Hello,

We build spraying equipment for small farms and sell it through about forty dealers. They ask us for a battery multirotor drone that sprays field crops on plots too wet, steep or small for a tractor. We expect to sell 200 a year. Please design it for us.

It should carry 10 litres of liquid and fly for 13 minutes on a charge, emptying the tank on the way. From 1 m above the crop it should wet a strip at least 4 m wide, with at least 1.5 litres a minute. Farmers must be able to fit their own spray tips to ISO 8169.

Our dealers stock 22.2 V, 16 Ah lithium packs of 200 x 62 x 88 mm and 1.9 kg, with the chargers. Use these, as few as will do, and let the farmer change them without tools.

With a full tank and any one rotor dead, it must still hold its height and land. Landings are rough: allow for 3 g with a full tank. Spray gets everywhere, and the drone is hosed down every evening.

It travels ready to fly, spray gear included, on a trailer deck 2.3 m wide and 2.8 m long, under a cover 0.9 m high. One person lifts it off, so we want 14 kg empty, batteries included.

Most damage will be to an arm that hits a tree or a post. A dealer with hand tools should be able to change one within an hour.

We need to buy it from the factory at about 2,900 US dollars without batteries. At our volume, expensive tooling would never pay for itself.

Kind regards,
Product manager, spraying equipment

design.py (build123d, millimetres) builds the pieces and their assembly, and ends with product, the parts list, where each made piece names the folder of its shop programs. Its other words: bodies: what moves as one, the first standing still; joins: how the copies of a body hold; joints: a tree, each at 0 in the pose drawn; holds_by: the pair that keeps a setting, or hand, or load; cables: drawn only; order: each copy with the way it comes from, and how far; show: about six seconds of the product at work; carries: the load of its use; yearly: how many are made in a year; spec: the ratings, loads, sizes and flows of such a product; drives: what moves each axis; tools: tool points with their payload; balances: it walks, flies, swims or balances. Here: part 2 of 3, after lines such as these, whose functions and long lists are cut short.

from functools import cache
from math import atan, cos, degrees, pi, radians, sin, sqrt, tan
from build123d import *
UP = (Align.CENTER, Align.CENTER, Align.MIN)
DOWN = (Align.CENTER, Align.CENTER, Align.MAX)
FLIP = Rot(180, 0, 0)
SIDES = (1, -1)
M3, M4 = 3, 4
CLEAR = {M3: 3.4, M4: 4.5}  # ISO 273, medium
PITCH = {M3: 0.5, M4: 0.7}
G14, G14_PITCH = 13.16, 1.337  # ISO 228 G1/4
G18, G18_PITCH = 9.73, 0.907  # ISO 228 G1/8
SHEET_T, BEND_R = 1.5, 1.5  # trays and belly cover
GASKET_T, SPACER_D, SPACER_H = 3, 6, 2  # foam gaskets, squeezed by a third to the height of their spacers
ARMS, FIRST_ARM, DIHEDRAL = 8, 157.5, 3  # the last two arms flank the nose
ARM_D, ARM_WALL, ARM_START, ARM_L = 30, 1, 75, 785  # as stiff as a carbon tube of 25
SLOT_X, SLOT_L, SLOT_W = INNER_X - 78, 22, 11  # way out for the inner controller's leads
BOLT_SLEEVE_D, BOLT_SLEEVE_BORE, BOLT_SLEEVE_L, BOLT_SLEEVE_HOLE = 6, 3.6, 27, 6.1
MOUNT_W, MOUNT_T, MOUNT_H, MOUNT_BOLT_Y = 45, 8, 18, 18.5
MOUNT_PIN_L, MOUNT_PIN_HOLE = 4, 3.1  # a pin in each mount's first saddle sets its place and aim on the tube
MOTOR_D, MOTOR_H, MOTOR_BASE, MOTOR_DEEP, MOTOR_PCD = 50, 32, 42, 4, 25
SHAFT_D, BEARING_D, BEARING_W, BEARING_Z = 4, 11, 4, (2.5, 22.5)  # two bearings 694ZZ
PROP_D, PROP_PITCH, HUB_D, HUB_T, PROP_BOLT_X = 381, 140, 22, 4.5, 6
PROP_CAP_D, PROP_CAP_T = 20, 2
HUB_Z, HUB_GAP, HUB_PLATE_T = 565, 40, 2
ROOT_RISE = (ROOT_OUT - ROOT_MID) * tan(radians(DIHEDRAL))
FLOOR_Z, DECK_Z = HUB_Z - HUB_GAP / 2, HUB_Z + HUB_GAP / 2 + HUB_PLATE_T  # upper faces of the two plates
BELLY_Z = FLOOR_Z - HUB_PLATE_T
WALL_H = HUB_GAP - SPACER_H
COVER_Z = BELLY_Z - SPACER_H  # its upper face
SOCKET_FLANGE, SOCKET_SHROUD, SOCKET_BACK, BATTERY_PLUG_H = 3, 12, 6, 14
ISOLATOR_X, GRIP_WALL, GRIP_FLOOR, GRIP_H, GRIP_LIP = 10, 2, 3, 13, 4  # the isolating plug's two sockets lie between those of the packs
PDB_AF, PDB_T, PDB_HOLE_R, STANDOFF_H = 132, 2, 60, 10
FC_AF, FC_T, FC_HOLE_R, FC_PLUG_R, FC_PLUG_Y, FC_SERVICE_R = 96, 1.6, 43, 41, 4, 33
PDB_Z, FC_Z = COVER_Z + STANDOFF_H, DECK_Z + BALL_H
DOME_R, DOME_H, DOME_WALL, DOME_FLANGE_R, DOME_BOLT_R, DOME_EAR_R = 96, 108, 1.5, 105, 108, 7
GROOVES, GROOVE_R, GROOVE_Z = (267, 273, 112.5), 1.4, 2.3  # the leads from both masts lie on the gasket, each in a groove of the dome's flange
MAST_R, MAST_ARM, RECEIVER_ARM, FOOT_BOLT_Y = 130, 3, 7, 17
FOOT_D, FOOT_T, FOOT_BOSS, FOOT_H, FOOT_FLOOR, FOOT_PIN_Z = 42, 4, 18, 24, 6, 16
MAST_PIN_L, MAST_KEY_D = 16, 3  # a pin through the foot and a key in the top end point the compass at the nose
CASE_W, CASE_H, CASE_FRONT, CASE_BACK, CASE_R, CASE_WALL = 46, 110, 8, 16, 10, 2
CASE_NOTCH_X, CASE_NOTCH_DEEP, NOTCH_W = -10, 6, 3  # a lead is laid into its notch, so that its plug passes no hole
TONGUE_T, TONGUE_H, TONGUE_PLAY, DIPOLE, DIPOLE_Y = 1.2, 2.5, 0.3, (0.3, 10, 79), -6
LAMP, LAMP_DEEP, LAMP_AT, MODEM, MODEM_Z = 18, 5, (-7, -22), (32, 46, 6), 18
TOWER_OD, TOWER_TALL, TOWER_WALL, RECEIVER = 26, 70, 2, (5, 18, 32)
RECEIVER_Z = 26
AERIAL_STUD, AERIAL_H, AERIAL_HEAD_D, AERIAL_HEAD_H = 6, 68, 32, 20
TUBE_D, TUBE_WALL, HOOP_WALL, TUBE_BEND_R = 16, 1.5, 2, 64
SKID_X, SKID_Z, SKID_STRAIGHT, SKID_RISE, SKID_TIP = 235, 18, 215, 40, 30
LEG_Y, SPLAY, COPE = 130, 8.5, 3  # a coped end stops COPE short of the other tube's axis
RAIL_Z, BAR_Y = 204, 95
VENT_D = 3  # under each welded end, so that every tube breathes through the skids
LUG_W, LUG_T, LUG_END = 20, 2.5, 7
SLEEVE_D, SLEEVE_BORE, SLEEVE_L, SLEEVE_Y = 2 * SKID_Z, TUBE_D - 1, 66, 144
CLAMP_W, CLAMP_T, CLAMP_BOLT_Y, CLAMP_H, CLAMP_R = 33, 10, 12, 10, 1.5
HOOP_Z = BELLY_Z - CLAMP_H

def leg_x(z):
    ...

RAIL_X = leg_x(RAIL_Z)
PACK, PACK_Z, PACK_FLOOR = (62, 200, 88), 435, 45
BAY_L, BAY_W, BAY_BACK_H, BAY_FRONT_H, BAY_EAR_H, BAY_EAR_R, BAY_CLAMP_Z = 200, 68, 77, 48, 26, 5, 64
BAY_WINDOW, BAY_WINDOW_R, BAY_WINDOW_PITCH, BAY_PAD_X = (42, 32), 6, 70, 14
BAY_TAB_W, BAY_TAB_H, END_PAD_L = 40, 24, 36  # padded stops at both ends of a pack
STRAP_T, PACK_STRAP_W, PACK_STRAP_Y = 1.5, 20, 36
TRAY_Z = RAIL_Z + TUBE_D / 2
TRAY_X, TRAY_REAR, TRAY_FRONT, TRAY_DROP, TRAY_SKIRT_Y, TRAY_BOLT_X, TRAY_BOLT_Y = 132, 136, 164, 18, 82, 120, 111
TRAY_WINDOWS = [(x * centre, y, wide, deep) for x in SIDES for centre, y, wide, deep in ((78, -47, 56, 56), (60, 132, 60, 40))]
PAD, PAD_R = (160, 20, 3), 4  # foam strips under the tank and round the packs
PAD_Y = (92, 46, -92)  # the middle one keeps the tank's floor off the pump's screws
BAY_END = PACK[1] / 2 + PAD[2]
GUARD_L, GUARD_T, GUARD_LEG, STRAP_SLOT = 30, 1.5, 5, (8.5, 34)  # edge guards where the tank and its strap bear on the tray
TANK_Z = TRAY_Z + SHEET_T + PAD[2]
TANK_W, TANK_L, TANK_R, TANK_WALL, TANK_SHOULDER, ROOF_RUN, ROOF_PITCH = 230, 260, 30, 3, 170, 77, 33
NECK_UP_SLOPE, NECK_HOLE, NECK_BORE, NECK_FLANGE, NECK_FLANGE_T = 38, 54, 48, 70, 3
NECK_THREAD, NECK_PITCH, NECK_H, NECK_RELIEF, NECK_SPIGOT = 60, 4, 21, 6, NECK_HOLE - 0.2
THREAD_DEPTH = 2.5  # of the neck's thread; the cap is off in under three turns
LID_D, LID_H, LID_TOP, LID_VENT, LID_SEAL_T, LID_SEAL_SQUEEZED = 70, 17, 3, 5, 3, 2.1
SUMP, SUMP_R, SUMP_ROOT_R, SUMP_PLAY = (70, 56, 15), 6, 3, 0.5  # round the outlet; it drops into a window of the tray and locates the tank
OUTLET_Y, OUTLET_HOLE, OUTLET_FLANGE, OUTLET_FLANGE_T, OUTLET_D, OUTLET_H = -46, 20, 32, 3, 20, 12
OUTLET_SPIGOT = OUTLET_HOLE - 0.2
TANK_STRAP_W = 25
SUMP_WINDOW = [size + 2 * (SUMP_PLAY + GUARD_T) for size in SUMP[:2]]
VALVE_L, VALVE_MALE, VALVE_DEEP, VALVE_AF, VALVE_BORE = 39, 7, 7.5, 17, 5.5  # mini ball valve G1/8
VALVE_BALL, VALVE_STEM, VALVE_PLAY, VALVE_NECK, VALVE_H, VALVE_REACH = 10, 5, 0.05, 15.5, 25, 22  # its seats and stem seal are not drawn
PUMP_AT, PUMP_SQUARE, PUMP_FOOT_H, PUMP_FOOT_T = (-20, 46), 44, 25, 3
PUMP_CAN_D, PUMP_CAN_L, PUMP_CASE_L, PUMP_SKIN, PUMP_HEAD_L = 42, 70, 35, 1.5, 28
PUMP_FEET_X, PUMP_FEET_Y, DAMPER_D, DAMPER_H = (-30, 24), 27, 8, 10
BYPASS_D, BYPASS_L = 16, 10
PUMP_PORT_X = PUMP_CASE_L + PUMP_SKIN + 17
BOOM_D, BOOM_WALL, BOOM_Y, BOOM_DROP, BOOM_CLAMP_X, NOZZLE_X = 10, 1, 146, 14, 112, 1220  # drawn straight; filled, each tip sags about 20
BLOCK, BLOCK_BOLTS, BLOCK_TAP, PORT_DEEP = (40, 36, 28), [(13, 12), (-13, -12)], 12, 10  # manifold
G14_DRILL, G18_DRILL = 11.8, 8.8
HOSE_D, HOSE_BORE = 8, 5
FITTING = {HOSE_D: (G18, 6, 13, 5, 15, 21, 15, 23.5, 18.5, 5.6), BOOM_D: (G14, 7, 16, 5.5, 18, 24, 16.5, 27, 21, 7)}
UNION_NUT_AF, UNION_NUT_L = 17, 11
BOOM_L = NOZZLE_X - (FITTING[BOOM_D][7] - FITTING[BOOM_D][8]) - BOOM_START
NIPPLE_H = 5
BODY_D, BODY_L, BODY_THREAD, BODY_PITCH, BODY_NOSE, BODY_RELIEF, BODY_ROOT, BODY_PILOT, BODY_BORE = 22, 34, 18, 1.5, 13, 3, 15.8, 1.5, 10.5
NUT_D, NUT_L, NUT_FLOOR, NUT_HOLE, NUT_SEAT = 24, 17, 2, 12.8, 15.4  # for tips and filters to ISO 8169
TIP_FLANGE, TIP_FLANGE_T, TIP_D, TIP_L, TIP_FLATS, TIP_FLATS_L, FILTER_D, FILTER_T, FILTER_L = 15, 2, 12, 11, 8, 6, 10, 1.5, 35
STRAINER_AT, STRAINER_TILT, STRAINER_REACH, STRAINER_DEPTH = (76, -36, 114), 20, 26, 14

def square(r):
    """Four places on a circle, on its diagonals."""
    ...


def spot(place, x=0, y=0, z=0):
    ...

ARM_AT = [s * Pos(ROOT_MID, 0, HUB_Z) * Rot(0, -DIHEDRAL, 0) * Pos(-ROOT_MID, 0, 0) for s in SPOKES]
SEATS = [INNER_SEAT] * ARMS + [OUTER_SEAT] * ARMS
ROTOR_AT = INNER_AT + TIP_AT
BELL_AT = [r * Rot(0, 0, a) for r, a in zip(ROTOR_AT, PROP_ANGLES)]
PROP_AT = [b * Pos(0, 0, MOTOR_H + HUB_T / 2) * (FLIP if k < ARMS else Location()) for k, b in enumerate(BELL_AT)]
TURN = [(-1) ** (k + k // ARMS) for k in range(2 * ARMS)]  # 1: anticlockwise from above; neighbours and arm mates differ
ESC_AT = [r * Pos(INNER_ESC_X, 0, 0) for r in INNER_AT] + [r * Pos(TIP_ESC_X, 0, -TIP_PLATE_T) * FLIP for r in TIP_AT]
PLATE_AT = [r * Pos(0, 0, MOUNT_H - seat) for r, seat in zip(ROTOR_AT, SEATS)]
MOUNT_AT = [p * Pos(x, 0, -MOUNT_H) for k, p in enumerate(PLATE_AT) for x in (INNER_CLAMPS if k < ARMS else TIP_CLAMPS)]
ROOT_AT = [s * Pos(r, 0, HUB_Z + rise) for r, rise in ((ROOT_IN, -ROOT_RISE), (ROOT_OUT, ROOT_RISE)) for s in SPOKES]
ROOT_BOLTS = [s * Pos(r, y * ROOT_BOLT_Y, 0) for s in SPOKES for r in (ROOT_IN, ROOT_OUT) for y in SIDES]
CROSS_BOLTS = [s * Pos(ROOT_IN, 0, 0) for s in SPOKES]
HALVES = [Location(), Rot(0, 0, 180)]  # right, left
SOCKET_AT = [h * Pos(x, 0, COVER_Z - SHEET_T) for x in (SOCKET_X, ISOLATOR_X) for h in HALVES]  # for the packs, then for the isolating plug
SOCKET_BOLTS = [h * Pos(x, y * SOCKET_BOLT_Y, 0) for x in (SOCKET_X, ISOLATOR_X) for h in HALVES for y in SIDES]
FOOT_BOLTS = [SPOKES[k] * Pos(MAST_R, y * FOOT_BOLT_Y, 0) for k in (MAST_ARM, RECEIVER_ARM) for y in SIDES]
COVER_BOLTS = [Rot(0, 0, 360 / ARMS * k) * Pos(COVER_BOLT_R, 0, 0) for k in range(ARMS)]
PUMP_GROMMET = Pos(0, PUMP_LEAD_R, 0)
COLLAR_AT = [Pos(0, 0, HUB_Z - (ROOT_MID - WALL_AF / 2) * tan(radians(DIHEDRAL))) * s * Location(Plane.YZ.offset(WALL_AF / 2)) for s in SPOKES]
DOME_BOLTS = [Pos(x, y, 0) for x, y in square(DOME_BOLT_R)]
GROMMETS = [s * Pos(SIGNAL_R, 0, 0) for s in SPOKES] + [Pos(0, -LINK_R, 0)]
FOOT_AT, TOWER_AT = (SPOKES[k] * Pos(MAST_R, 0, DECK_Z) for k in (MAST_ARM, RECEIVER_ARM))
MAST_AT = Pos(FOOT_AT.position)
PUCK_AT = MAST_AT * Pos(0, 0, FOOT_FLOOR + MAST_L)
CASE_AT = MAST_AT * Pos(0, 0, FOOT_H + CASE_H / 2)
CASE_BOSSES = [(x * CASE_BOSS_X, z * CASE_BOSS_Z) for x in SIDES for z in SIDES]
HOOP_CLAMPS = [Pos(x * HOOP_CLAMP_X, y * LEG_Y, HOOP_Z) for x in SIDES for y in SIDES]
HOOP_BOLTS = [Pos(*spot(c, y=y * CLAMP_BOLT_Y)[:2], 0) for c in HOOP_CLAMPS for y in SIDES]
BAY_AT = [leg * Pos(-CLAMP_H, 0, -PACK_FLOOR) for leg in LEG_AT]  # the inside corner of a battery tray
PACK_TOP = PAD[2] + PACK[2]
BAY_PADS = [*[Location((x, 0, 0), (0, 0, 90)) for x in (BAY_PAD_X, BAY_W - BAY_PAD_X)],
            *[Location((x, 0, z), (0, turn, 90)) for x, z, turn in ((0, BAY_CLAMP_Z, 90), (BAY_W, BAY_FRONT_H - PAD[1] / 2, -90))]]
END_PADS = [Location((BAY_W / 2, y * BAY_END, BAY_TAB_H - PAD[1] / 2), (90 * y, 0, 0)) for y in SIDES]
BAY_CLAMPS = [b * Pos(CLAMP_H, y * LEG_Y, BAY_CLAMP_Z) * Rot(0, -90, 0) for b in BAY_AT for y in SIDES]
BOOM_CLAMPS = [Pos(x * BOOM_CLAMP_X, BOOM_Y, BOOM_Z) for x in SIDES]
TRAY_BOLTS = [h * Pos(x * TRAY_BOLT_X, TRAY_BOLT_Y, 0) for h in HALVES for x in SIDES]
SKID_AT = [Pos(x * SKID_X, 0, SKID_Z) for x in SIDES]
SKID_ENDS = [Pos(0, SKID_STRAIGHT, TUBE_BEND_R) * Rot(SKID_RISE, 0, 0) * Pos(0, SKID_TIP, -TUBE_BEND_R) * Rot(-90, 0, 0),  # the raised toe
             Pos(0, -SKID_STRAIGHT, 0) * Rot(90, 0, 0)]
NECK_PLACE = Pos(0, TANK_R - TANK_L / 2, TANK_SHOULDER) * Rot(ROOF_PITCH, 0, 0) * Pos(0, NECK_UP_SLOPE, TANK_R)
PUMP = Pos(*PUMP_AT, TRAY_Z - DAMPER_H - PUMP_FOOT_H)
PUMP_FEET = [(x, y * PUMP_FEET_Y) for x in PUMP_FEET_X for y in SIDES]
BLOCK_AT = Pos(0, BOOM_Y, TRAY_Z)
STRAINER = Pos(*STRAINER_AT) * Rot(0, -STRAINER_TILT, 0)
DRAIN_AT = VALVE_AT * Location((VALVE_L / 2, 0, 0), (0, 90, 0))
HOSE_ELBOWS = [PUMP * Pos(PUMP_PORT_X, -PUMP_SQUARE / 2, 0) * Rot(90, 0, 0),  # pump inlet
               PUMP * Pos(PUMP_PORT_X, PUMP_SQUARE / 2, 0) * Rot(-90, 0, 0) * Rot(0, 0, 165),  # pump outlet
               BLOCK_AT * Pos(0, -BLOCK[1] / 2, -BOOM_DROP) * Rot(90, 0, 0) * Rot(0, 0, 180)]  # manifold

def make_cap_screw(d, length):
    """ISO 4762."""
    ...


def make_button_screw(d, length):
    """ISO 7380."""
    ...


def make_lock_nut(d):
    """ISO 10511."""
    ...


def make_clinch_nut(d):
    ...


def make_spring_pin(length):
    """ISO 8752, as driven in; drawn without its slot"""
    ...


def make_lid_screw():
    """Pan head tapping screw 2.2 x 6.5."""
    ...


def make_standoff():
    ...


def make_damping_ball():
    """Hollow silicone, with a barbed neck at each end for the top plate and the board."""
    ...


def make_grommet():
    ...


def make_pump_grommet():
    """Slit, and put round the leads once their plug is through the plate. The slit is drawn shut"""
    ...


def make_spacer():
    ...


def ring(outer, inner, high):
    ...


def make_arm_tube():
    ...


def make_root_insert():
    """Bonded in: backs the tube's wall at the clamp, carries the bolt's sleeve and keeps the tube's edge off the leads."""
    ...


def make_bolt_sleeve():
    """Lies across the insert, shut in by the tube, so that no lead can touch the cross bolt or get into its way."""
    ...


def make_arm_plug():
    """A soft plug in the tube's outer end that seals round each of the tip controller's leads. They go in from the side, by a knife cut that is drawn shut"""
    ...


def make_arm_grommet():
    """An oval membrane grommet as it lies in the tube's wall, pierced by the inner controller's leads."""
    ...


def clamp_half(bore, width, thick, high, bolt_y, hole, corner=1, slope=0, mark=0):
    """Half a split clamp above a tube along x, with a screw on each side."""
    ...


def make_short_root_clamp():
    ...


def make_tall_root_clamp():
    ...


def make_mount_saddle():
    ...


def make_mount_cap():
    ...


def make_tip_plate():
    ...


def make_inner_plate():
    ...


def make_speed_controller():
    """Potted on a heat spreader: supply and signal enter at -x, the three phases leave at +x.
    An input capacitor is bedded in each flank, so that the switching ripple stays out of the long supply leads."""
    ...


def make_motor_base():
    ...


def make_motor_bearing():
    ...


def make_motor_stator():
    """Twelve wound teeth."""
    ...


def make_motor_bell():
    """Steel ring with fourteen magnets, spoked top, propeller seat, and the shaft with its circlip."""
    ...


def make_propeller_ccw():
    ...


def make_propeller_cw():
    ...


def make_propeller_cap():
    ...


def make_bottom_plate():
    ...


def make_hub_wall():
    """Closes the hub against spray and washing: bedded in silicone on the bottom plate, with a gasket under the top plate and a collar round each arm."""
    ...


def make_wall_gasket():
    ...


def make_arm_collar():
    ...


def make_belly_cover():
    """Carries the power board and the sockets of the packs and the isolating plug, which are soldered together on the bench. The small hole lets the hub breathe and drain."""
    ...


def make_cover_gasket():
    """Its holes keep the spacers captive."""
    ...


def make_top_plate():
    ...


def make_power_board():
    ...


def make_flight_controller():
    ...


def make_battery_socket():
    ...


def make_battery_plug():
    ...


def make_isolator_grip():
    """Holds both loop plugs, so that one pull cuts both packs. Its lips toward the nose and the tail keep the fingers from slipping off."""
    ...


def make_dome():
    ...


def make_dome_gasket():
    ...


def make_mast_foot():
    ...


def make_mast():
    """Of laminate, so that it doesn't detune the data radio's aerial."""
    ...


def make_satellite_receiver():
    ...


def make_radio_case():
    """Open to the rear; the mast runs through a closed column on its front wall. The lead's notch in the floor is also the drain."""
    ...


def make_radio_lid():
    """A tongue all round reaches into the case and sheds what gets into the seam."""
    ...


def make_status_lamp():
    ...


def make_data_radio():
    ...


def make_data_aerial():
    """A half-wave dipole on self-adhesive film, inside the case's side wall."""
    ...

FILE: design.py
@cache
def make_receiver_tower():
    with BuildPart() as tower:
        with BuildSketch():
            SlotOverall(FOOT_D + 2, 14, rotation=90)
            with Locations((0, FOOT_BOLT_Y), (0, -FOOT_BOLT_Y)):
                Circle(CLEAR[M3] / 2, mode=Mode.SUBTRACT)
        extrude(amount=FOOT_T)
        Cylinder(TOWER_OD / 2, TOWER_TALL, align=UP)
        fillet(tower.faces().sort_by(Axis.Z)[-1].edges(), 2.5)
        Cylinder(TOWER_OD / 2 - TOWER_WALL, TOWER_TALL - TOWER_WALL, align=UP, mode=Mode.SUBTRACT)
        with Locations((0, RECEIVER[1] / 2, RECEIVER_Z), (0, -RECEIVER[1] / 2 - 3.4, RECEIVER_Z)):
            Box(RECEIVER[0], 3, RECEIVER[2], align=(Align.CENTER, Align.MIN, Align.MIN))  # the receiver slides between these ribs and is bonded to the first
        Hole(AERIAL_STUD / 2 + 0.2)
        with BuildSketch(Plane.YZ):
            SlotOverall(2 * (SPACER_H + GROOVE_Z) + NOTCH_W, NOTCH_W, rotation=90)
        extrude(amount=-TOWER_OD, mode=Mode.SUBTRACT)
    return tower.part


@cache
def make_receiver():
    with BuildPart() as receiver:
        Box(*RECEIVER, align=UP)
    return receiver.part


@cache
def make_aerial():
    neck = AERIAL_H - AERIAL_HEAD_H
    with BuildPart() as aerial:
        with BuildSketch(Plane.XZ) as section:
            Polygon((0, -7), (AERIAL_STUD / 2, -7), (AERIAL_STUD / 2, 0), (4.5, 0), (4.5, 10), (2.5, 16), (2, neck), (AERIAL_HEAD_D / 2, neck + 3),
                    (AERIAL_HEAD_D / 2, AERIAL_H), (0, AERIAL_H), align=None)
            fillet(section.vertices().group_by(Axis.X)[-1], 7)
        revolve(axis=Axis.Z)
    return aerial.part


@cache
def make_aerial_nut():
    """ISO 4035 M6."""
    with BuildPart() as nut:
        with BuildSketch():
            RegularPolygon(5, 6, major_radius=False)
            Circle(AERIAL_STUD / 2, mode=Mode.SUBTRACT)
        extrude(amount=3)
    return nut.part


# Landing frame

def tube_along(path, outer, inner):
    with BuildPart() as tube:
        with BuildSketch(Plane(path @ 0, z_dir=path % 0)):
            Circle(outer / 2)
            Circle(inner / 2, mode=Mode.SUBTRACT)
        sweep(path=path)
    return tube.part


HOOP_FOOT = (SKID_X - COPE * sin(radians(SPLAY)), SKID_Z + COPE * cos(radians(SPLAY)))


@cache
def make_leg_hoop():
    """Two legs and the bar under the hub from one tube; the feet are coped to the skids."""
    x, z = HOOP_FOOT
    path = Wire(FilletPolyline((-x, 0, z), (-leg_x(HOOP_Z), 0, HOOP_Z), (leg_x(HOOP_Z), 0, HOOP_Z), (x, 0, z), radius=TUBE_BEND_R).edges())
    with BuildPart() as hoop:
        add(tube_along(path, TUBE_D, TUBE_D - 2 * HOOP_WALL))
        with Locations((SKID_X, 0, SKID_Z), (-SKID_X, 0, SKID_Z)):
            Cylinder(TUBE_D / 2, 2 * TUBE_D, rotation=(90, 0, 0), mode=Mode.SUBTRACT)
        with Locations((RAIL_X, 0, RAIL_Z), (-RAIL_X, 0, RAIL_Z)):
            Cylinder(VENT_D / 2, TUBE_D, rotation=(90, 0, 0), align=UP, mode=Mode.SUBTRACT)
    return hoop.part


@cache
def make_skid():
    _, y, z = spot(SKID_ENDS[0])
    knee = SKID_STRAIGHT + TUBE_BEND_R * tan(radians(SKID_RISE / 2))
    path = Wire(FilletPolyline((0, -SKID_STRAIGHT, 0), (0, knee, 0), (0, y, z), radius=TUBE_BEND_R).edges())
    with BuildPart() as skid:
        add(tube_along(path, TUBE_D, TUBE_D - 2 * TUBE_WALL))
        with Locations((0, LEG_Y), (0, -LEG_Y)):
            Cylinder(VENT_D / 2, TUBE_D, align=UP, mode=Mode.SUBTRACT)
    return skid.part


def coped_tube(span, vents=()):
    """A straight tube along x between two others that run along z."""
    with BuildPart() as tube:
        with BuildSketch(Plane.YZ):
            Circle(TUBE_D / 2)
            Circle(TUBE_D / 2 - TUBE_WALL, mode=Mode.SUBTRACT)
        extrude(amount=span / 2 - COPE, both=True)
        with Locations((span / 2, 0), (-span / 2, 0)):
            Cylinder(TUBE_D / 2, 2 * TUBE_D, mode=Mode.SUBTRACT)
        for x in vents:
            with Locations((x, 0)):
                Cylinder(VENT_D / 2, TUBE_D, rotation=(-90, 0, 0), align=UP, mode=Mode.SUBTRACT)
    return tube.part


@cache
def make_side_rail():
    return coped_tube(2 * LEG_Y, (BAR_Y, -BAR_Y))


@cache
def make_cross_bar():
    return coped_tube(2 * RAIL_X)


@cache
def make_tray_lug():
    """Level with the top of a cross bar, and welded to its side from below."""
    root = TRAY_BOLT_Y - BAR_Y - sqrt(LUG_T * (TUBE_D - LUG_T))
    with BuildPart() as lug:
        with BuildSketch() as outline:
            with Locations((0, -root)):
                Rectangle(LUG_W, root + LUG_END, align=(Align.CENTER, Align.MIN))
            fillet(outline.vertices().group_by(Axis.Y)[-1], 6)
            Circle(CLEAR[M4] / 2, mode=Mode.SUBTRACT)
        extrude(amount=LUG_T)
    return lug.part


@cache
def make_foot_sleeve():
    return ring(SLEEVE_D, SLEEVE_BORE, SLEEVE_L)


@cache
def make_skid_plug():
    """Its ribs stand 0.5 over the bore; drawn as a plain shank"""
    with BuildPart() as plug:
        Cylinder(TUBE_D / 2, 3, align=UP)
        fillet(plug.faces().sort_by(Axis.Z)[-1].edges(), 2)
        Cylinder(TUBE_D / 2 - TUBE_WALL + 0.02, 9, align=DOWN)
    return plug.part


@cache
def make_frame_saddle():
    return clamp_half(TUBE_D, CLAMP_W, CLAMP_T, CLAMP_H, CLAMP_BOLT_Y, CLEAR[M4], CLAMP_R)


@cache
def make_frame_cap():
    return clamp_half(TUBE_D, CLAMP_W, CLAMP_T, CLAMP_H, CLAMP_BOLT_Y, M4, CLAMP_R)


@cache
def make_boom_saddle():
    return clamp_half(BOOM_D, CLAMP_W, CLAMP_T, BOOM_DROP, CLAMP_BOLT_Y, CLEAR[M4], CLAMP_R)


@cache
def make_boom_cap():
    return clamp_half(BOOM_D, CLAMP_W, CLAMP_T, CLAMP_H, CLAMP_BOLT_Y, M4, CLAMP_R)


# Trays, batteries and straps

def folded(*inside):
    """The section of a bent sheet whose inside runs anticlockwise through these points."""
    with BuildSketch() as section:
        with BuildLine():
            FilletPolyline(*inside, radius=BEND_R)
            offset(amount=SHEET_T, side=Side.RIGHT)
        make_face()
    return section.sketch


BAY_WINDOWS = [k * BAY_WINDOW_PITCH for k in (-1, 0, 1)]
BAY_BOLTS = [y * LEG_Y + k * CLAMP_BOLT_Y for y in SIDES for k in SIDES]
BAY_SPAN = 2 * LEG_Y + CLAMP_W + 2


@cache
def make_battery_tray():
    """A channel whose back wall reaches out to both legs, with a stop bent up at each end."""
    with BuildPart() as tray:
        with BuildSketch(Plane.XZ):
            add(folded((0, BAY_BACK_H), (0, 0), (BAY_W, 0), (BAY_W, BAY_FRONT_H)))
        extrude(amount=BAY_L / 2, both=True)
        for y in SIDES:
            with BuildSketch(Plane((BAY_W / 2, 0, 0), x_dir=(0, y, 0), z_dir=(y, 0, 0))):
                add(folded((BAY_L / 2, 0), (BAY_END, 0), (BAY_END, BAY_TAB_H)))
            extrude(amount=BAY_TAB_W / 2, both=True)
        with BuildSketch(Plane.YZ):
            with Locations((0, BAY_CLAMP_Z)):
                RectangleRounded(BAY_SPAN, BAY_EAR_H, BAY_EAR_R)
            with Locations(*[(y, BAY_CLAMP_Z) for y in BAY_BOLTS]):
                Circle(CLEAR[M4] / 2, mode=Mode.SUBTRACT)
        extrude(amount=-SHEET_T)
        with BuildSketch(Plane.YZ), Locations(*[(y, BAY_FRONT_H / 2) for y in BAY_WINDOWS]):
            RectangleRounded(*BAY_WINDOW, BAY_WINDOW_R)
        extrude(amount=-SHEET_T, mode=Mode.SUBTRACT)
        with BuildSketch(), Locations(*[(BAY_W / 2, y) for y in BAY_WINDOWS]):
            RectangleRounded(*BAY_WINDOW, BAY_WINDOW_R, rotation=90)
        extrude(amount=-SHEET_T, mode=Mode.SUBTRACT)
    return tray.part


@cache
def make_battery():
    with BuildPart() as pack:
        Box(*PACK, align=(Align.MIN, Align.CENTER, Align.MIN))
        fillet(pack.edges(), 4)
    return pack.part


@cache
def make_battery_strap():
    wide, high = BAY_W + 2 * SHEET_T, PACK_TOP + SHEET_T
    with BuildPart() as strap:
        with BuildSketch(Plane.XZ), Locations((BAY_W / 2, high / 2 - SHEET_T)):
            RectangleRounded(wide + 2 * STRAP_T, high + 2 * STRAP_T, BEND_R + SHEET_T + STRAP_T)
            RectangleRounded(wide, high, BEND_R + SHEET_T, mode=Mode.SUBTRACT)
        extrude(amount=PACK_STRAP_W / 2, both=True)
        with Locations((BAY_W / 2, 0, PACK_TOP + STRAP_T)):
            Box(14, PACK_STRAP_W + 5, 3, align=UP)  # buckle
    return strap.part


def tank_tray_base():
    """The tray's flat middle, with everything that is cut out of it."""
    with BuildSketch() as base:
        with Locations((0, (TRAY_FRONT - TRAY_REAR) / 2)):
            RectangleRounded(2 * TRAY_X, TRAY_FRONT + TRAY_REAR, 6)
        with Locations(*[spot(PUMP, x, y)[:2] for x, y in PUMP_FEET]):
            Circle(CLEAR[M3] / 2, mode=Mode.SUBTRACT)
        with Locations(*[spot(b)[:2] for b in TRAY_BOLTS], *[spot(BLOCK_AT, x, y)[:2] for x, y in BLOCK_BOLTS],
                       *[spot(c, 0, y * CLAMP_BOLT_Y)[:2] for c in BOOM_CLAMPS for y in SIDES]):
            Circle(CLEAR[M4] / 2, mode=Mode.SUBTRACT)
        with Locations((0, OUTLET_Y)):
            RectangleRounded(*SUMP_WINDOW, 4, mode=Mode.SUBTRACT)
        with Locations(*[(x * (TANK_W / 2 - GUARD_T + STRAP_SLOT[0] / 2), 0) for x in SIDES]):
            RectangleRounded(*STRAP_SLOT, 1.5, mode=Mode.SUBTRACT)
        for x, y, wide, deep in TRAY_WINDOWS:
            with Locations((x, y)):
                RectangleRounded(wide, deep, 8, mode=Mode.SUBTRACT)
    return base.sketch


TRAY_SKIRTS = [(0, TRAY_X, TRAY_SKIRT_Y), (90, TRAY_FRONT, TRAY_X - 8), (180, TRAY_X, TRAY_SKIRT_Y), (270, TRAY_REAR, TRAY_X - 8)]  # direction, edge, half length
TRAY_LAND = 2  # flat between the edge and a skirt's bend


@cache
def make_tank_tray():
    with BuildPart() as tray:
        extrude(tank_tray_base(), amount=SHEET_T)
        for angle, edge, half in TRAY_SKIRTS:
            with BuildSketch(Plane.XZ.rotated((0, 0, angle))):
                add(folded((edge + TRAY_LAND + BEND_R, -TRAY_DROP), (edge + TRAY_LAND + BEND_R, 0), (edge, 0)))
            extrude(amount=half, both=True)
    return tray.part


def foam_pad(length):
    with BuildPart() as pad:
        with BuildSketch():
            RectangleRounded(length, PAD[1], PAD_R)
        extrude(amount=PAD[2])
    return pad.part


@cache
def make_foam_strip():
    return foam_pad(PAD[0])


@cache
def make_end_pad():
    return foam_pad(END_PAD_L)


GUARD_R = SHEET_T / 2 + GUARD_T


@cache
def make_edge_guard():
    """A U section with a round back, pushed onto the sheet's edge."""
    with BuildPart() as guard:
        with BuildSketch(Plane.YZ), Locations((0, SHEET_T / 2)):
            with Locations((GUARD_R - GUARD_T, 0)):
                Circle(GUARD_R)
                Rectangle(GUARD_LEG + GUARD_T - GUARD_R, 2 * GUARD_R, align=(Align.MIN, Align.CENTER))
            Rectangle(GUARD_LEG, SHEET_T, align=(Align.MIN, Align.CENTER), mode=Mode.SUBTRACT)
        extrude(amount=GUARD_L / 2, both=True)
    return guard.part


# Tank

ROOF_Z = TANK_SHOULDER + ROOF_RUN * tan(radians(ROOF_PITCH))


def gable(half):
    """The tank's section inside its corner radius."""
    with BuildSketch() as section:
        Polygon((half, TANK_R), (half, TANK_SHOULDER), (half - ROOF_RUN, ROOF_Z), (ROOF_RUN - half, ROOF_Z), (-half, TANK_SHOULDER), (-half, TANK_R), align=None)
    return section.sketch


@cache
def tank_solid(radius):
    """A box with a hipped roof, grown on all sides by radius, and the sump under its floor."""
    x, y, skin = TANK_W / 2 - TANK_R, TANK_L / 2 - TANK_R, TANK_R - radius
    with BuildPart() as core:
        with BuildSketch(Plane.XZ):
            add(gable(x))
        extrude(amount=y, both=True)
        with BuildSketch(Plane.YZ):
            add(gable(y))
        extrude(amount=x, both=True, mode=Mode.INTERSECT)
        offset(amount=radius, kind=Kind.ARC)
        with BuildSketch(Plane.XY.offset(skin)), Locations((0, OUTLET_Y)):
            RectangleRounded(SUMP[0] - 2 * skin, SUMP[1] - 2 * skin, SUMP_R + 2 - skin)
        extrude(amount=-SUMP[2])
        floors = core.faces().filter_by(Plane.XY).sort_by(Axis.Z)
        fillet(floors[1].inner_wires()[0].edges(), SUMP_ROOT_R + skin)
        fillet(core.faces().sort_by(Axis.Z)[0].edges(), SUMP_R - skin)
    return core.part


@cache
def make_tank():
    with BuildPart() as tank:
        add(tank_solid(TANK_R))
        add(tank_solid(TANK_R - TANK_WALL), mode=Mode.SUBTRACT)
        with Locations(NECK_PLACE):
            Cylinder(NECK_HOLE / 2, 4 * TANK_WALL, mode=Mode.SUBTRACT)
        with Locations((0, OUTLET_Y, -SUMP[2])):
            Cylinder(OUTLET_HOLE / 2, 4 * TANK_WALL, mode=Mode.SUBTRACT)
    return tank.part


def turned(*profile):
    """A piece revolved about z from its (radius, z) corners."""
    with BuildPart() as part:
        with BuildSketch(Plane.XZ):
            Polygon(*profile, align=None)
        revolve(axis=Axis.Z)
    return part.part


@cache
def make_filler_neck():
    """Spin-welded into the roof's rear slope; thread M60 x 4."""
    root, crest, spigot = NECK_THREAD / 2 - THREAD_DEPTH, NECK_THREAD / 2, NECK_SPIGOT / 2
    return turned((NECK_BORE / 2, -TANK_WALL), (spigot, -TANK_WALL), (spigot, 0), (NECK_FLANGE / 2, 0), (NECK_FLANGE / 2, NECK_FLANGE_T), (root, NECK_FLANGE_T),
                  (root, NECK_FLANGE_T + NECK_RELIEF), (crest, NECK_FLANGE_T + NECK_RELIEF), (crest, NECK_H - THREAD_DEPTH), (root, NECK_H), (NECK_BORE / 2, NECK_H))


LID_Z = NECK_H + LID_SEAL_SQUEEZED + LID_TOP - LID_H
LID_RELIEF = 6


@cache
def make_filler_cap():
    """Knurled, with the seat of the vent valve in its top."""
    deep, crest = LID_H - LID_TOP, NECK_THREAD / 2
    return turned((crest, 0), (LID_D / 2, 0), (LID_D / 2, LID_H - 2), (LID_D / 2 - 2, LID_H), (LID_VENT / 2, LID_H), (LID_VENT / 2, deep),
                  (crest + 0.3, deep), (crest + 0.3, deep - LID_RELIEF), (crest, deep - LID_RELIEF))


@cache
def make_vent_valve():
    """A duckbill: lets air in as the tank empties, and no liquid out. Its lips are drawn open and round"""
    seat = LID_VENT / 2
    return turned((1, 1), (4, 1), (4.5, 0), (seat, 0), (seat, -LID_TOP), (seat + 0.6, -LID_TOP), (seat - 0.3, -5), (0.9, -11), (0.4, -11), (1, -5))


@cache
def make_cap_seal():
    return ring(NECK_THREAD - 0.5, NECK_BORE - 2, LID_SEAL_T)


@cache
def make_tank_outlet():
    """Spin-welded into the sump; port G1/8."""
    spigot = OUTLET_SPIGOT / 2
    return turned((G18 / 2, -TANK_WALL), (spigot, -TANK_WALL), (spigot, 0), (OUTLET_FLANGE / 2, 0), (OUTLET_FLANGE / 2, OUTLET_FLANGE_T), (OUTLET_D / 2, OUTLET_FLANGE_T),
                  (OUTLET_D / 2, OUTLET_H - 0.5), (OUTLET_D / 2 - 0.5, OUTLET_H), (G18 / 2, OUTLET_H))


@cache
def make_valve_body():
    """Shuts the tank off while the strainer or the pump is open, and drains it once the hose is pulled. Male end at -x, stem along z."""
    start = VALVE_MALE - VALVE_L / 2
    with BuildPart() as body:
        with BuildSketch(Plane.YZ.offset(start)):
            Circle(VALVE_AF / 2 - 0.5)
        extrude(amount=VALVE_L - VALVE_MALE)
        for x, length in ((start, 5), (VALVE_L / 2, -VALVE_DEEP - 2)):
            with BuildSketch(Plane.YZ.offset(x)):
                RegularPolygon(VALVE_AF / 2, 6, major_radius=False)
            extrude(amount=length)
        with BuildSketch(Plane.YZ.offset(start)):
            Circle(G18 / 2)
        extrude(amount=-VALVE_MALE)
        Cylinder(VALVE_STEM, VALVE_NECK, align=UP)
        Cylinder(VALVE_BORE / 2, VALVE_L, rotation=(0, 90, 0), mode=Mode.SUBTRACT)
        with Locations((VALVE_L / 2, 0, 0)):
            Cylinder(G18 / 2, 2 * VALVE_DEEP, rotation=(0, 90, 0), mode=Mode.SUBTRACT)
        Sphere(VALVE_BALL / 2 + VALVE_PLAY, mode=Mode.SUBTRACT)
        Cylinder(VALVE_STEM / 2 + VALVE_PLAY, VALVE_H, align=UP, mode=Mode.SUBTRACT)
    return body.part


@cache
def make_valve_handle():
    """Ball, stem and T handle, drawn open."""
    low = VALVE_NECK + 0.3
    with BuildPart() as handle:
        Sphere(VALVE_BALL / 2)
        Cylinder(VALVE_STEM / 2, low + 1, align=UP)
        Cylinder(VALVE_BORE / 2, VALVE_L, rotation=(0, 90, 0), mode=Mode.SUBTRACT)
        with BuildSketch(Plane.XY.offset(low)):
            Circle(VALVE_STEM)
            SlotOverall(VALVE_REACH, 5.5)
        extrude(amount=VALVE_H - low)
        fillet(handle.faces().sort_by(Axis.Z)[-1].edges(), 0.8)
    return handle.part


@cache
def make_tank_strap():
    """Over the roof, down through the tray, round its edge guards and across under it."""
    half, under = TANK_W / 2 - TANK_R, TRAY_Z - GUARD_T - TANK_Z

    def loop(grown):
        with BuildSketch() as section:
            add(gable(half))
            offset(amount=TANK_R + grown)
            with Locations((0, under - grown)):
                RectangleRounded(TANK_W + 2 * grown, 2 * TANK_R, GUARD_R + grown, align=(Align.CENTER, Align.MIN))
        return section.sketch

    with BuildPart() as strap:
        with BuildSketch(Plane.XZ):
            add(loop(STRAP_T))
            add(loop(0), mode=Mode.SUBTRACT)
        extrude(amount=TANK_STRAP_W / 2, both=True)
        with Locations((TANK_W / 2 + STRAP_T, 0, TANK_SHOULDER / 2)):
            Box(7, TANK_STRAP_W + 7, 36, align=(Align.MIN, Align.CENTER, Align.CENTER))  # cam buckle
    return strap.part


# Pump: the motor lies along -x from the crank case, the head at +x

ALONG_X = (0, 90, 0)
PUMP_ECCENTRIC_X, PUMP_SCREW_R, PUMP_SCREW_DEEP = 20, 22.5, 8
PUMP_SCREWS = [Location((0, y, z), ALONG_X) for y, z in square(PUMP_SCREW_R)]


@cache
def make_pump_motor():
    with BuildPart() as can:
        Cylinder(PUMP_CAN_D / 2, PUMP_CAN_L, rotation=ALONG_X, align=DOWN)
        fillet(can.faces().sort_by(Axis.X)[0].edges(), 3)
        with Locations((-4, 0, 0)):
            Cylinder(PUMP_CAN_D / 2 - 6, PUMP_CAN_L - 10, rotation=ALONG_X, align=DOWN, mode=Mode.SUBTRACT)
        Cylinder(2.5, PUMP_CAN_L - 1, rotation=ALONG_X, align=DOWN, mode=Mode.SUBTRACT)
    return can.part


@cache
def make_pump_rotor():
    with BuildPart() as rotor:
        with BuildSketch():
            Polygon((2 - PUMP_CAN_L, 0), (PUMP_ECCENTRIC_X, 0), (PUMP_ECCENTRIC_X, 2.47), (-4.1, 2.47), (-4.1, 5), (-12, 5), (-12, 14.4), (-48, 14.4), (-48, 7),
                    (6.1 - PUMP_CAN_L, 7), (6.1 - PUMP_CAN_L, 2.47), (2 - PUMP_CAN_L, 2.47), align=None)
        revolve(axis=Axis.X)
        with Locations((PUMP_ECCENTRIC_X, 0, 1.5)):
            Cylinder(11, 8, rotation=ALONG_X, align=UP)  # eccentric with its bearing
    return rotor.part


def pump_section(x, holes=0):
    with BuildSketch(Plane.YZ.offset(x)) as section:
        RectangleRounded(PUMP_SQUARE, PUMP_SQUARE, 8)
        if holes:
            with Locations(*square(PUMP_SCREW_R)):
                Circle(holes / 2, mode=Mode.SUBTRACT)
    return section.sketch


@cache
def make_pump_case():
    with BuildPart() as case:
        extrude(pump_section(0), amount=PUMP_CASE_L)
        with Locations((3, 0, 0)):
            Cylinder(18, PUMP_CASE_L, rotation=ALONG_X, align=UP, mode=Mode.SUBTRACT)
        Cylinder(4, 8, rotation=ALONG_X, mode=Mode.SUBTRACT)
        with Locations((PUMP_CASE_L, 0, 0)), Locations(*PUMP_SCREWS):
            Cylinder(M3 / 2, PUMP_SCREW_DEEP, align=DOWN, mode=Mode.SUBTRACT)
        with BuildSketch(Plane.XY.offset(PUMP_FOOT_H)):
            with Locations((sum(PUMP_FEET_X) / 2, 0)):
                RectangleRounded(PUMP_FEET_X[1] - PUMP_FEET_X[0] + 12, 2 * PUMP_FEET_Y + 12, 6)
            with Locations(*PUMP_FEET):
                Circle(CLEAR[M3] / 2, mode=Mode.SUBTRACT)
        extrude(amount=-PUMP_FOOT_T)
    return case.part


@cache
def make_pump_diaphragm():
    with BuildPart() as skin:
        extrude(pump_section(PUMP_CASE_L, CLEAR[M3]), amount=PUMP_SKIN)
        with Locations((PUMP_CASE_L, 0, 0)):
            Cylinder(14, PUMP_CASE_L - PUMP_ECCENTRIC_X - 8.1, rotation=ALONG_X, align=DOWN)  # wobble plate
    return skin.part


@cache
def make_pump_head():
    """Both ports G1/8 lead through their check valves into the chamber over the diaphragm. The bypass valve in the boss opens at 3 bar and lets what the tips
    don't take back to the inlet, so the pressure holds and a blocked tip can't stall the motor."""
    start = PUMP_CASE_L + PUMP_SKIN
    with BuildPart() as head:
        extrude(pump_section(start, CLEAR[M3]), amount=PUMP_HEAD_L)
        chamfer(head.faces().sort_by(Axis.X)[-1].outer_wire().edges(), 1.5)
        with Locations((start + PUMP_HEAD_L, 0, 0)):
            Cylinder(BYPASS_D / 2, BYPASS_L, rotation=ALONG_X, align=UP)
        with BuildSketch(Plane.YZ.offset(start + PUMP_HEAD_L + BYPASS_L)):
            RegularPolygon(2, 6, major_radius=False)  # socket of the setting screw
        extrude(amount=-3, mode=Mode.SUBTRACT)
        with Locations((start, 0, 0)):
            Cylinder(16, 5, rotation=ALONG_X, align=UP, mode=Mode.SUBTRACT)
        for y in SIDES:
            with Locations((start, 10 * y, 0)):
                Cylinder(3, PUMP_PORT_X - start, rotation=ALONG_X, align=UP, mode=Mode.SUBTRACT)
            with Locations((PUMP_PORT_X, y * PUMP_SQUARE / 2, 0)):
                Cylinder(G18 / 2, 32, rotation=(90, 0, 0), mode=Mode.SUBTRACT)
    return head.part


# Boom, nozzles and hoses

def fitting(tube, elbow):
    thread, length, flats, hexagon, body, straight, high, reach, depth, bore = FITTING[tube]
    mouth = Location((reach, 0, high), ALONG_X) if elbow else Pos(0, 0, straight)
    with BuildPart() as part:
        with BuildSketch():
            RegularPolygon(flats / 2, 6, major_radius=False)
        extrude(amount=hexagon)
        Cylinder(thread / 2, length, align=DOWN)
        with Locations((0, 0, hexagon)):
            Cylinder(flats / 2 - 0.5, high + body / 2 - hexagon if elbow else straight - hexagon - 3, align=UP)
        if tube == BOOM_D:
            with BuildSketch(Plane(mouth)):
                RegularPolygon(UNION_NUT_AF / 2, 6, major_radius=False)  # draws a ferrule tight on the tube
            extrude(amount=-UNION_NUT_L)
        with Locations(mouth):
            Cylinder(tube / 2 + 2, 3, align=DOWN)  # release collar, or the ferrule's end
            if elbow:
                with Locations((0, 0, -3)):
                    Cylinder(flats / 2 - 1, reach - 3, align=DOWN)
            Cylinder(tube / 2 - 0.01, depth, align=DOWN, mode=Mode.SUBTRACT)  # the tube is gripped and sealed here
            Cylinder(bore / 2 - 0.2, reach if elbow else depth, align=DOWN, mode=Mode.SUBTRACT)
        with Locations((0, 0, -length)):
            Cylinder(bore / 2, length + high + bore / 2, align=UP, mode=Mode.SUBTRACT)
    return part.part


@cache
def make_hose_fitting():
    return fitting(HOSE_D, False)


@cache
def make_hose_elbow():
    return fitting(HOSE_D, True)


@cache
def make_boom_fitting():
    return fitting(BOOM_D, False)


@cache
def make_boom_elbow():
    return fitting(BOOM_D, True)


@cache
def make_nipple():
    with BuildPart() as nipple:
        with BuildSketch():
            RegularPolygon(8.5, 6, major_radius=False)
        extrude(amount=NIPPLE_H)
        with Locations((0, 0, NIPPLE_H / 2)):
            Cylinder(G14 / 2, NIPPLE_H + 14)
        Hole(4)
    return nipple.part


@cache
def make_manifold():
    """One hose in from the rear; a boom half to each side and the middle nozzle below."""
    with BuildPart() as block:
        with BuildSketch():
            RectangleRounded(BLOCK[0], BLOCK[1], 3)
        extrude(amount=-BLOCK[2])
        with Locations(*BLOCK_BOLTS):
            Hole(M4 / 2, BLOCK_TAP)
            Hole((M4 - PITCH[M4]) / 2, BLOCK_TAP + 2)
        with Locations((0, 0, -BOOM_DROP)):
            Cylinder(G14_DRILL / 2, BLOCK[0], rotation=ALONG_X, mode=Mode.SUBTRACT)
            Cylinder(G14_DRILL / 2 - 0.01, BLOCK[2], align=DOWN, mode=Mode.SUBTRACT)
            Cylinder(G18_DRILL / 2, BLOCK[1], rotation=(90, 0, 0), align=UP, mode=Mode.SUBTRACT)
        with Locations(*[Location((x * BLOCK[0] / 2, 0, -BOOM_DROP), ALONG_X) for x in SIDES], Pos(0, 0, -BLOCK[2])):
            Cylinder(G14 / 2, 2 * PORT_DEEP, mode=Mode.SUBTRACT)
        with Locations((0, -BLOCK[1] / 2, -BOOM_DROP)):
            Cylinder(G18 / 2, 2 * PORT_DEEP - 4, rotation=(90, 0, 0), mode=Mode.SUBTRACT)
    return block.part


@cache
def make_boom_half():
    return ring(BOOM_D, BOOM_D - 2 * BOOM_WALL, BOOM_L)


BODY_DRILL_DEEP = 14


@cache
def make_nozzle_body():
    """Port G1/4 above, thread M18 x 1.5 for the cap nut below."""
    root, crest, end = BODY_ROOT / 2, BODY_THREAD / 2, -BODY_L - BODY_NOSE
    return turned((G14 / 2, 0), (BODY_D / 2 - 0.5, 0), (BODY_D / 2, -0.5), (BODY_D / 2, 4 - BODY_L), (BODY_D / 2 - 1, -BODY_L), (root, -BODY_L), (root, -BODY_L - BODY_RELIEF),
                  (crest, -BODY_L - BODY_RELIEF), (crest, end + BODY_PILOT + crest - root), (root, end + BODY_PILOT), (root, end), (BODY_BORE / 2, end),
                  (BODY_BORE / 2, -BODY_DRILL_DEEP), (G14_DRILL / 2, -BODY_DRILL_DEEP), (G14_DRILL / 2, -PORT_DEEP), (G14 / 2, -PORT_DEEP))


NUT_TAP, NUT_DRILL, NUT_SEAT_Z = 10.5, 16.5, NUT_FLOOR + TIP_FLANGE_T


@cache
def make_nozzle_nut():
    return turned((NUT_HOLE / 2, 0), (NUT_D / 2 - 2, 0), (NUT_D / 2, 2), (NUT_D / 2, NUT_L - 0.5), (NUT_D / 2 - 0.5, NUT_L), (BODY_THREAD / 2, NUT_L),
                  (BODY_THREAD / 2, NUT_L - NUT_TAP), (NUT_DRILL / 2, NUT_L - NUT_TAP), (NUT_DRILL / 2, NUT_SEAT_Z), (NUT_SEAT / 2, NUT_SEAT_Z), (NUT_SEAT / 2, NUT_FLOOR),
                  (NUT_HOLE / 2, NUT_FLOOR))


@cache
def make_nozzle_filter():
    """50 mesh sleeve with the anti-drip valve; its flange seals above the tip."""
    return turned((2.5, 0), (TIP_FLANGE / 2, 0), (TIP_FLANGE / 2, FILTER_T), (FILTER_D / 2, FILTER_T), (FILTER_D / 2, FILTER_L), (1.5, FILTER_L),
                  (1.5, FILTER_L - 2), (2.5, FILTER_L - 3))


@cache
def make_nozzle_tip():
    """Flat fan, 110 degrees: a vee across the end of a narrowing bore. Its flats stand clear of the nut; a spanner on them holds the fan along the boom while the nut is tightened."""
    with BuildPart() as tip:
        add(turned((2.5, 0), (TIP_FLANGE / 2, 0), (TIP_FLANGE / 2, -TIP_FLANGE_T), (TIP_D / 2, -TIP_FLANGE_T), (TIP_D / 2, 1 - TIP_L), (TIP_D / 2 - 1, -TIP_L),
                   (0.6, -TIP_L), (0.6, 3 - TIP_L), (2.5, 5 - TIP_L)))
        with BuildSketch(Plane.YZ):
            Polygon((0, 2 - TIP_L), (-0.9, -TIP_L), (0.9, -TIP_L), align=None)
        extrude(amount=TIP_D, both=True, mode=Mode.SUBTRACT)
        with Locations(*[(0, y * (TIP_FLATS + TIP_D) / 2, -TIP_L) for y in SIDES]):
            Box(TIP_D, TIP_D, TIP_FLATS_L, align=UP, mode=Mode.SUBTRACT)
    return tip.part

@cache
def make_strainer():
    """In-line strainer: the liquid drops into the bowl on one side and rises from it on the other."""
    with BuildPart() as strainer:
        with Locations((0, 0, 9)):
            Cylinder(13, 46, align=DOWN)
        fillet(strainer.faces().sort_by(Axis.Z)[0].edges(), 8)
        Cylinder(7.5, 2 * STRAINER_REACH, rotation=ALONG_X)
        with Locations((0, 0, -10)):
            Cylinder(10, 20, align=DOWN, mode=Mode.SUBTRACT)
        for x in SIDES:
            with Locations((x * STRAINER_REACH, 0, 0)):
                Cylinder(HOSE_D / 2, 2 * STRAINER_DEPTH, rotation=ALONG_X, mode=Mode.SUBTRACT)
                Cylinder(HOSE_BORE / 2, 2 * (STRAINER_REACH - 6), rotation=ALONG_X, mode=Mode.SUBTRACT)
            with Locations((6 * x, 0, 3)):
                Cylinder(3, 14, align=DOWN, mode=Mode.SUBTRACT)
    return strainer.part


def hose(start, end, leads, *corners):
    """From the bottom of one push-in socket to another's. Each end is a mouth, with z outward, and its depth; leads: how far the hose heads straight out to its first corner."""
    (a, a_deep), (b, b_deep) = start, end
    points = [(a * Pos(0, 0, 2)).position, (a * Pos(0, 0, leads[0])).position, *map(Vector, corners), (b * Pos(0, 0, leads[1])).position, (b * Pos(0, 0, 2)).position]
    room = [(q - p).length * (1 if k in (0, len(points) - 2) else 0.49) for k, (p, q) in enumerate(zip(points, points[1:]))]
    here = (a * Pos(0, 0, -a_deep)).position
    with BuildLine() as path:
        for k, corner in enumerate(points[1:-1]):
            into, out, reach = (corner - points[k]).normalized(), (points[k + 2] - corner).normalized(), min(room[k:k + 2])
            Line(here, corner - into * reach)
            here = corner + out * reach
            TangentArc(corner - into * reach, here, tangent=into)
        Line(here, (b * Pos(0, 0, -b_deep)).position)
    return tube_along(path.wire(), HOSE_D, HOSE_BORE)


ELBOW_MOUTHS = [(e * Location((FITTING[HOSE_D][7], 0, FITTING[HOSE_D][6]), ALONG_X), FITTING[HOSE_D][8]) for e in HOSE_ELBOWS]
STRAINER_MOUTHS = [(STRAINER * Rot(0, 90 * x, 0) * Pos(0, 0, STRAINER_REACH), STRAINER_DEPTH) for x in SIDES]


@cache
def make_tank_hose():
    return hose((DRAIN_AT * Pos(0, 0, FITTING[HOSE_D][5]), FITTING[HOSE_D][8]), STRAINER_MOUTHS[1], (22, 24))


@cache
def make_suction_hose():
    return hose(STRAINER_MOUTHS[0], ELBOW_MOUTHS[0], (38, 75))


@cache
def make_delivery_hose():
    return hose(ELBOW_MOUTHS[1], ELBOW_MOUTHS[2], (50, 150), (-105, 90, 95), (-195, 103, 110))


if __name__ == "__main__":
    OVER = Rot(0, 180, 0)
    NOSE = 2 * ARMS - 2  # rotors from this one on stand on red mounts
    LID_AT = CASE_AT * Pos(0, -CASE_BACK, 0) * Rot(90, 0, 0)
    TRAY_TOP = TRAY_Z + SHEET_T
    assembly = Compound(children=[
        *[h * Pos(0, LEG_Y, 0) * make_leg_hoop() for h in HALVES],  # Leg hoop
        *[s * make_skid() for s in SKID_AT],  # Skid
        *[h * Pos(RAIL_X, 0, RAIL_Z) * Rot(0, -SPLAY, 0) * Rot(0, 0, 90) * make_side_rail() for h in HALVES],  # Side rail
        *[Pos(0, y * BAR_Y, RAIL_Z) * Rot(90, 0, 0) * make_cross_bar() for y in SIDES],  # Cross bar
        *[b * Pos(0, 0, TRAY_Z - LUG_T) * make_tray_lug() for b in TRAY_BOLTS],  # Tray lug
        *[s * h * Pos(0, SLEEVE_Y, 0) * Rot(-90, 0, 0) * make_foot_sleeve() for s in SKID_AT for h in HALVES],  # Foot sleeve
        *[s * end * make_skid_plug() for s in SKID_AT for end in SKID_ENDS],  # Skid plug
        *[c * make_frame_saddle() for c in HOOP_CLAMPS + BAY_CLAMPS],  # Frame saddle
        *[c * FLIP * make_frame_saddle() for c in HOOP_CLAMPS],  # Frame saddle
        *[c * FLIP * make_frame_cap() for c in BAY_CLAMPS],  # Frame cap
        *[b * Pos(0, 0, HOOP_Z - CLAMP_H) * FLIP * make_button_screw(M4, 25) for b in HOOP_BOLTS],  # Hoop screw
        *[b * Pos(0, 0, FLOOR_Z) * make_clinch_nut(M4) for b in HOOP_BOLTS],  # Hoop nut
        *[c * Pos(0, y * CLAMP_BOLT_Y, CLAMP_H + SHEET_T) * make_button_screw(M4, 20) for c in BAY_CLAMPS for y in SIDES],  # Bay screw
        *[b * make_battery_tray() for b in BAY_AT],  # Battery tray
        *[b * p * make_foam_strip() for b in BAY_AT for p in BAY_PADS],  # Bay lining
        *[b * p * make_end_pad() for b in BAY_AT for p in END_PADS],  # End pad
        *[b * Pos(PAD[2], 0, PAD[2]) * make_battery() for b in BAY_AT],  # Battery
        *[b * Pos(0, y * PACK_STRAP_Y, 0) * make_battery_strap() for b in BAY_AT for y in SIDES],  # Battery strap

        Pos(0, 0, BELLY_Z) * make_bottom_plate(),  # Bottom plate-1
        Pos(0, 0, DECK_Z - HUB_PLATE_T) * make_top_plate(),  # Top plate-1
        Pos(0, 0, FLOOR_Z) * make_hub_wall(),  # Hub wall-1
        Pos(0, 0, FLOOR_Z + WALL_H) * make_wall_gasket(),  # Wall gasket-1
        *[c * make_arm_collar() for c in COLLAR_AT],  # Arm collar
        *[r * OVER * make_short_root_clamp() for r in ROOT_AT[:ARMS]],  # Short root clamp
        *[r * make_short_root_clamp() for r in ROOT_AT[ARMS:]],  # Short root clamp
        *[r * make_tall_root_clamp() for r in ROOT_AT[:ARMS]],  # Tall root clamp
        *[r * OVER * make_tall_root_clamp() for r in ROOT_AT[ARMS:]],  # Tall root clamp
        *[b * Pos(0, 0, DECK_Z) * make_cap_screw(M4, 50) for b in ROOT_BOLTS],  # Root bolt
        *[b * Pos(0, 0, BELLY_Z) * FLIP * make_lock_nut(M4) for b in ROOT_BOLTS],  # Root nut
        *[b * Pos(0, 0, DECK_Z) * make_cap_screw(M3, 50) for b in CROSS_BOLTS],  # Cross bolt
        *[b * Pos(0, 0, BELLY_Z) * FLIP * make_lock_nut(M3) for b in CROSS_BOLTS],  # Cross nut
        *[s * make_battery_socket() for s in SOCKET_AT],  # Battery socket
        *[s * Pos(0, 0, -SOCKET_SHROUD) * make_battery_plug() for s in SOCKET_AT[:2]],  # Battery plug
        *[s * Pos(0, 0, -SOCKET_SHROUD) * make_battery_plug() for s in SOCKET_AT[2:]],  # Loop plug
        Pos(0, 0, COVER_Z - SHEET_T - SOCKET_SHROUD - BATTERY_PLUG_H - GRIP_FLOOR) * make_isolator_grip(),  # Isolator grip-1
        *[b * Pos(0, 0, FLOOR_Z) * make_clinch_nut(M3) for b in COVER_BOLTS],  # Clinch nut
        *[b * Pos(0, 0, DECK_Z - HUB_PLATE_T) * FLIP * make_clinch_nut(M3) for b in DOME_BOLTS + FOOT_BOLTS],  # Clinch nut
        *[b * Pos(0, 0, COVER_Z) * make_clinch_nut(M3) for b in SOCKET_BOLTS],  # Clinch nut
        *[b * Pos(0, 0, COVER_Z - SHEET_T - SOCKET_FLANGE) * FLIP * make_button_screw(M3, 8) for b in SOCKET_BOLTS],  # Socket screw
        *[g * Pos(0, 0, DECK_Z) * make_grommet() for g in GROMMETS],  # Grommet
        PUMP_GROMMET * Pos(0, 0, BELLY_Z) * FLIP * make_pump_grommet(),  # Pump grommet-1
        Pos(0, 0, COVER_Z - SHEET_T) * make_belly_cover(),  # Belly cover-1
        Pos(0, 0, COVER_Z) * make_cover_gasket(),  # Cover gasket-1
        *[b * Pos(0, 0, COVER_Z) * make_spacer() for b in COVER_BOLTS],  # Cover spacer
        *[b * Pos(0, 0, COVER_Z - SHEET_T) * FLIP * make_button_screw(M3, 8) for b in COVER_BOLTS],  # Cover screw
        *[Pos(x, y, COVER_Z) * make_standoff() for x, y in square(PDB_HOLE_R)],  # Standoff
        Pos(0, 0, PDB_Z) * make_power_board(),  # Power board-1
        *[Pos(x, y, DECK_Z) * make_damping_ball() for x, y in square(FC_HOLE_R)],  # Damping ball
        Pos(0, 0, FC_Z) * make_flight_controller(),  # Flight controller-1
        *[Pos(x, y, COVER_Z - SHEET_T) * FLIP * make_button_screw(M3, 5) for x, y in square(PDB_HOLE_R)],  # Board screw
        *[Pos(x, y, PDB_Z + PDB_T) * make_button_screw(M3, 5) for x, y in square(PDB_HOLE_R)],  # Board screw
        Pos(0, 0, DECK_Z) * make_dome_gasket(),  # Dome gasket-1
        *[b * Pos(0, 0, DECK_Z) * make_spacer() for b in DOME_BOLTS],  # Dome spacer
        Pos(0, 0, DECK_Z + SPACER_H) * make_dome(),  # Dome-1
        *[b * Pos(0, 0, DECK_Z + SPACER_H + DOME_WALL) * make_button_screw(M3, 8) for b in DOME_BOLTS],  # Dome screw
        *[b * Pos(0, 0, DECK_Z + FOOT_T) * make_button_screw(M3, 8) for b in FOOT_BOLTS],  # Foot screw
        FOOT_AT * make_mast_foot(),  # Mast foot-1
        FOOT_AT * Pos(-MAST_PIN_L / 2, 0, FOOT_PIN_Z) * Rot(*ALONG_X) * make_spring_pin(MAST_PIN_L),  # Mast pin-1
        MAST_AT * Pos(0, 0, FOOT_FLOOR) * make_mast(),  # Mast-1
        PUCK_AT * make_satellite_receiver(),  # Satellite receiver-1
        CASE_AT * make_radio_case(),  # Radio case-1
        LID_AT * make_radio_lid(),  # Radio lid-1
        *[LID_AT * Pos(x, y, CASE_WALL) * make_lid_screw() for x, y in CASE_BOSSES],  # Lid screw
        LID_AT * Pos(*LAMP_AT) * make_status_lamp(),  # Status lamp-1
        LID_AT * Pos(0, MODEM_Z) * make_data_radio(),  # Data radio-1
        CASE_AT * Pos(CASE_W / 2 - CASE_WALL, DIPOLE_Y, 0) * make_data_aerial(),  # Data aerial-1
        TOWER_AT * make_receiver_tower(),  # Receiver tower-1
        TOWER_AT * Pos(0, 0, RECEIVER_Z) * make_receiver(),  # Receiver-1
        TOWER_AT * Pos(0, 0, TOWER_TALL) * make_aerial(),  # Aerial-1
        TOWER_AT * Pos(0, 0, TOWER_TALL - TOWER_WALL) * FLIP * make_aerial_nut(),  # Aerial nut-1

        *[a * Pos(ARM_START, 0, 0) * make_arm_tube() for a in ARM_AT],  # Arm tube
        *[a * Pos(ARM_START, 0, 0) * make_root_insert() for a in ARM_AT],  # Root insert
        *[b * Pos(0, 0, HUB_Z - ROOT_RISE - BOLT_SLEEVE_L / 2) * make_bolt_sleeve() for b in CROSS_BOLTS],  # Bolt sleeve
        *[a * Pos(ARM_START + ARM_L, 0, 0) * Rot(*ALONG_X) * make_arm_plug() for a in ARM_AT],  # Arm plug
        *[a * Pos(SLOT_X, 0, 0) * make_arm_grommet() for a in ARM_AT],  # Arm grommet
        *[p * make_inner_plate() for p in PLATE_AT[:ARMS]],  # Inner plate
        *[p * make_tip_plate() for p in PLATE_AT[ARMS:NOSE]],  # Tip plate
        *[p * make_tip_plate() for p in PLATE_AT[NOSE:]],  # Nose plate
        *[m * make_mount_saddle() for m in MOUNT_AT[:2 * NOSE]],  # Mount saddle
        *[m * make_mount_saddle() for m in MOUNT_AT[2 * NOSE:]],  # Nose saddle
        *[m * FLIP * make_mount_cap() for m in MOUNT_AT[:2 * NOSE]],  # Mount cap
        *[m * FLIP * make_mount_cap() for m in MOUNT_AT[2 * NOSE:]],  # Nose cap
        *[m * Pos(0, 0, MOUNT_H - MOUNT_PIN_L) * make_spring_pin(MOUNT_PIN_L) for m in MOUNT_AT[::2]],  # Mount pin
        *[m * Pos(0, y * MOUNT_BOLT_Y, SEATS[k // 2]) * make_cap_screw(M3, 30) for k, m in enumerate(MOUNT_AT) for y in SIDES],  # Mount screw
        *[e * make_speed_controller() for e in ESC_AT],  # Speed controller
        *[r * make_motor_base() for r in ROTOR_AT],  # Motor base
        *[r * make_motor_stator() for r in ROTOR_AT],  # Motor stator
        *[r * Pos(0, 0, z) * make_motor_bearing() for r in ROTOR_AT for z in BEARING_Z],  # Motor bearing
        *[b * make_motor_bell() for b in BELL_AT],  # Motor bell
        *[p * Pos(x, y, 0) * FLIP * make_button_screw(M3, 6) for p in PLATE_AT[:ARMS] for x, y in square(MOTOR_PCD / 2)],  # Motor screw
        *[p * Pos(x, y, 0) * FLIP * make_button_screw(M3, 8) for p in PLATE_AT[ARMS:] for x, y in square(MOTOR_PCD / 2)],  # Tip motor screw
        *[p * make_propeller_ccw() for p, turn in zip(PROP_AT, TURN) if turn > 0],  # Propeller CCW
        *[p * make_propeller_cw() for p, turn in zip(PROP_AT, TURN) if turn < 0],  # Propeller CW
        *[b * Pos(0, 0, MOTOR_H + HUB_T) * make_propeller_cap() for b in BELL_AT],  # Propeller cap
        *[b * Pos(x * PROP_BOLT_X, 0, MOTOR_H + HUB_T + PROP_CAP_T) * make_button_screw(M3, 10) for b in BELL_AT for x in SIDES],  # Propeller screw

        Pos(0, 0, TRAY_Z) * make_tank_tray(),  # Tank tray-1
        *[b * Pos(0, 0, TRAY_TOP) * make_button_screw(M4, 10) for b in TRAY_BOLTS],  # Tray bolt
        *[b * Pos(0, 0, TRAY_Z - LUG_T) * FLIP * make_lock_nut(M4) for b in TRAY_BOLTS],  # Tray nut
        *[Pos(0, y, TRAY_TOP) * make_foam_strip() for y in PAD_Y],  # Tank pad
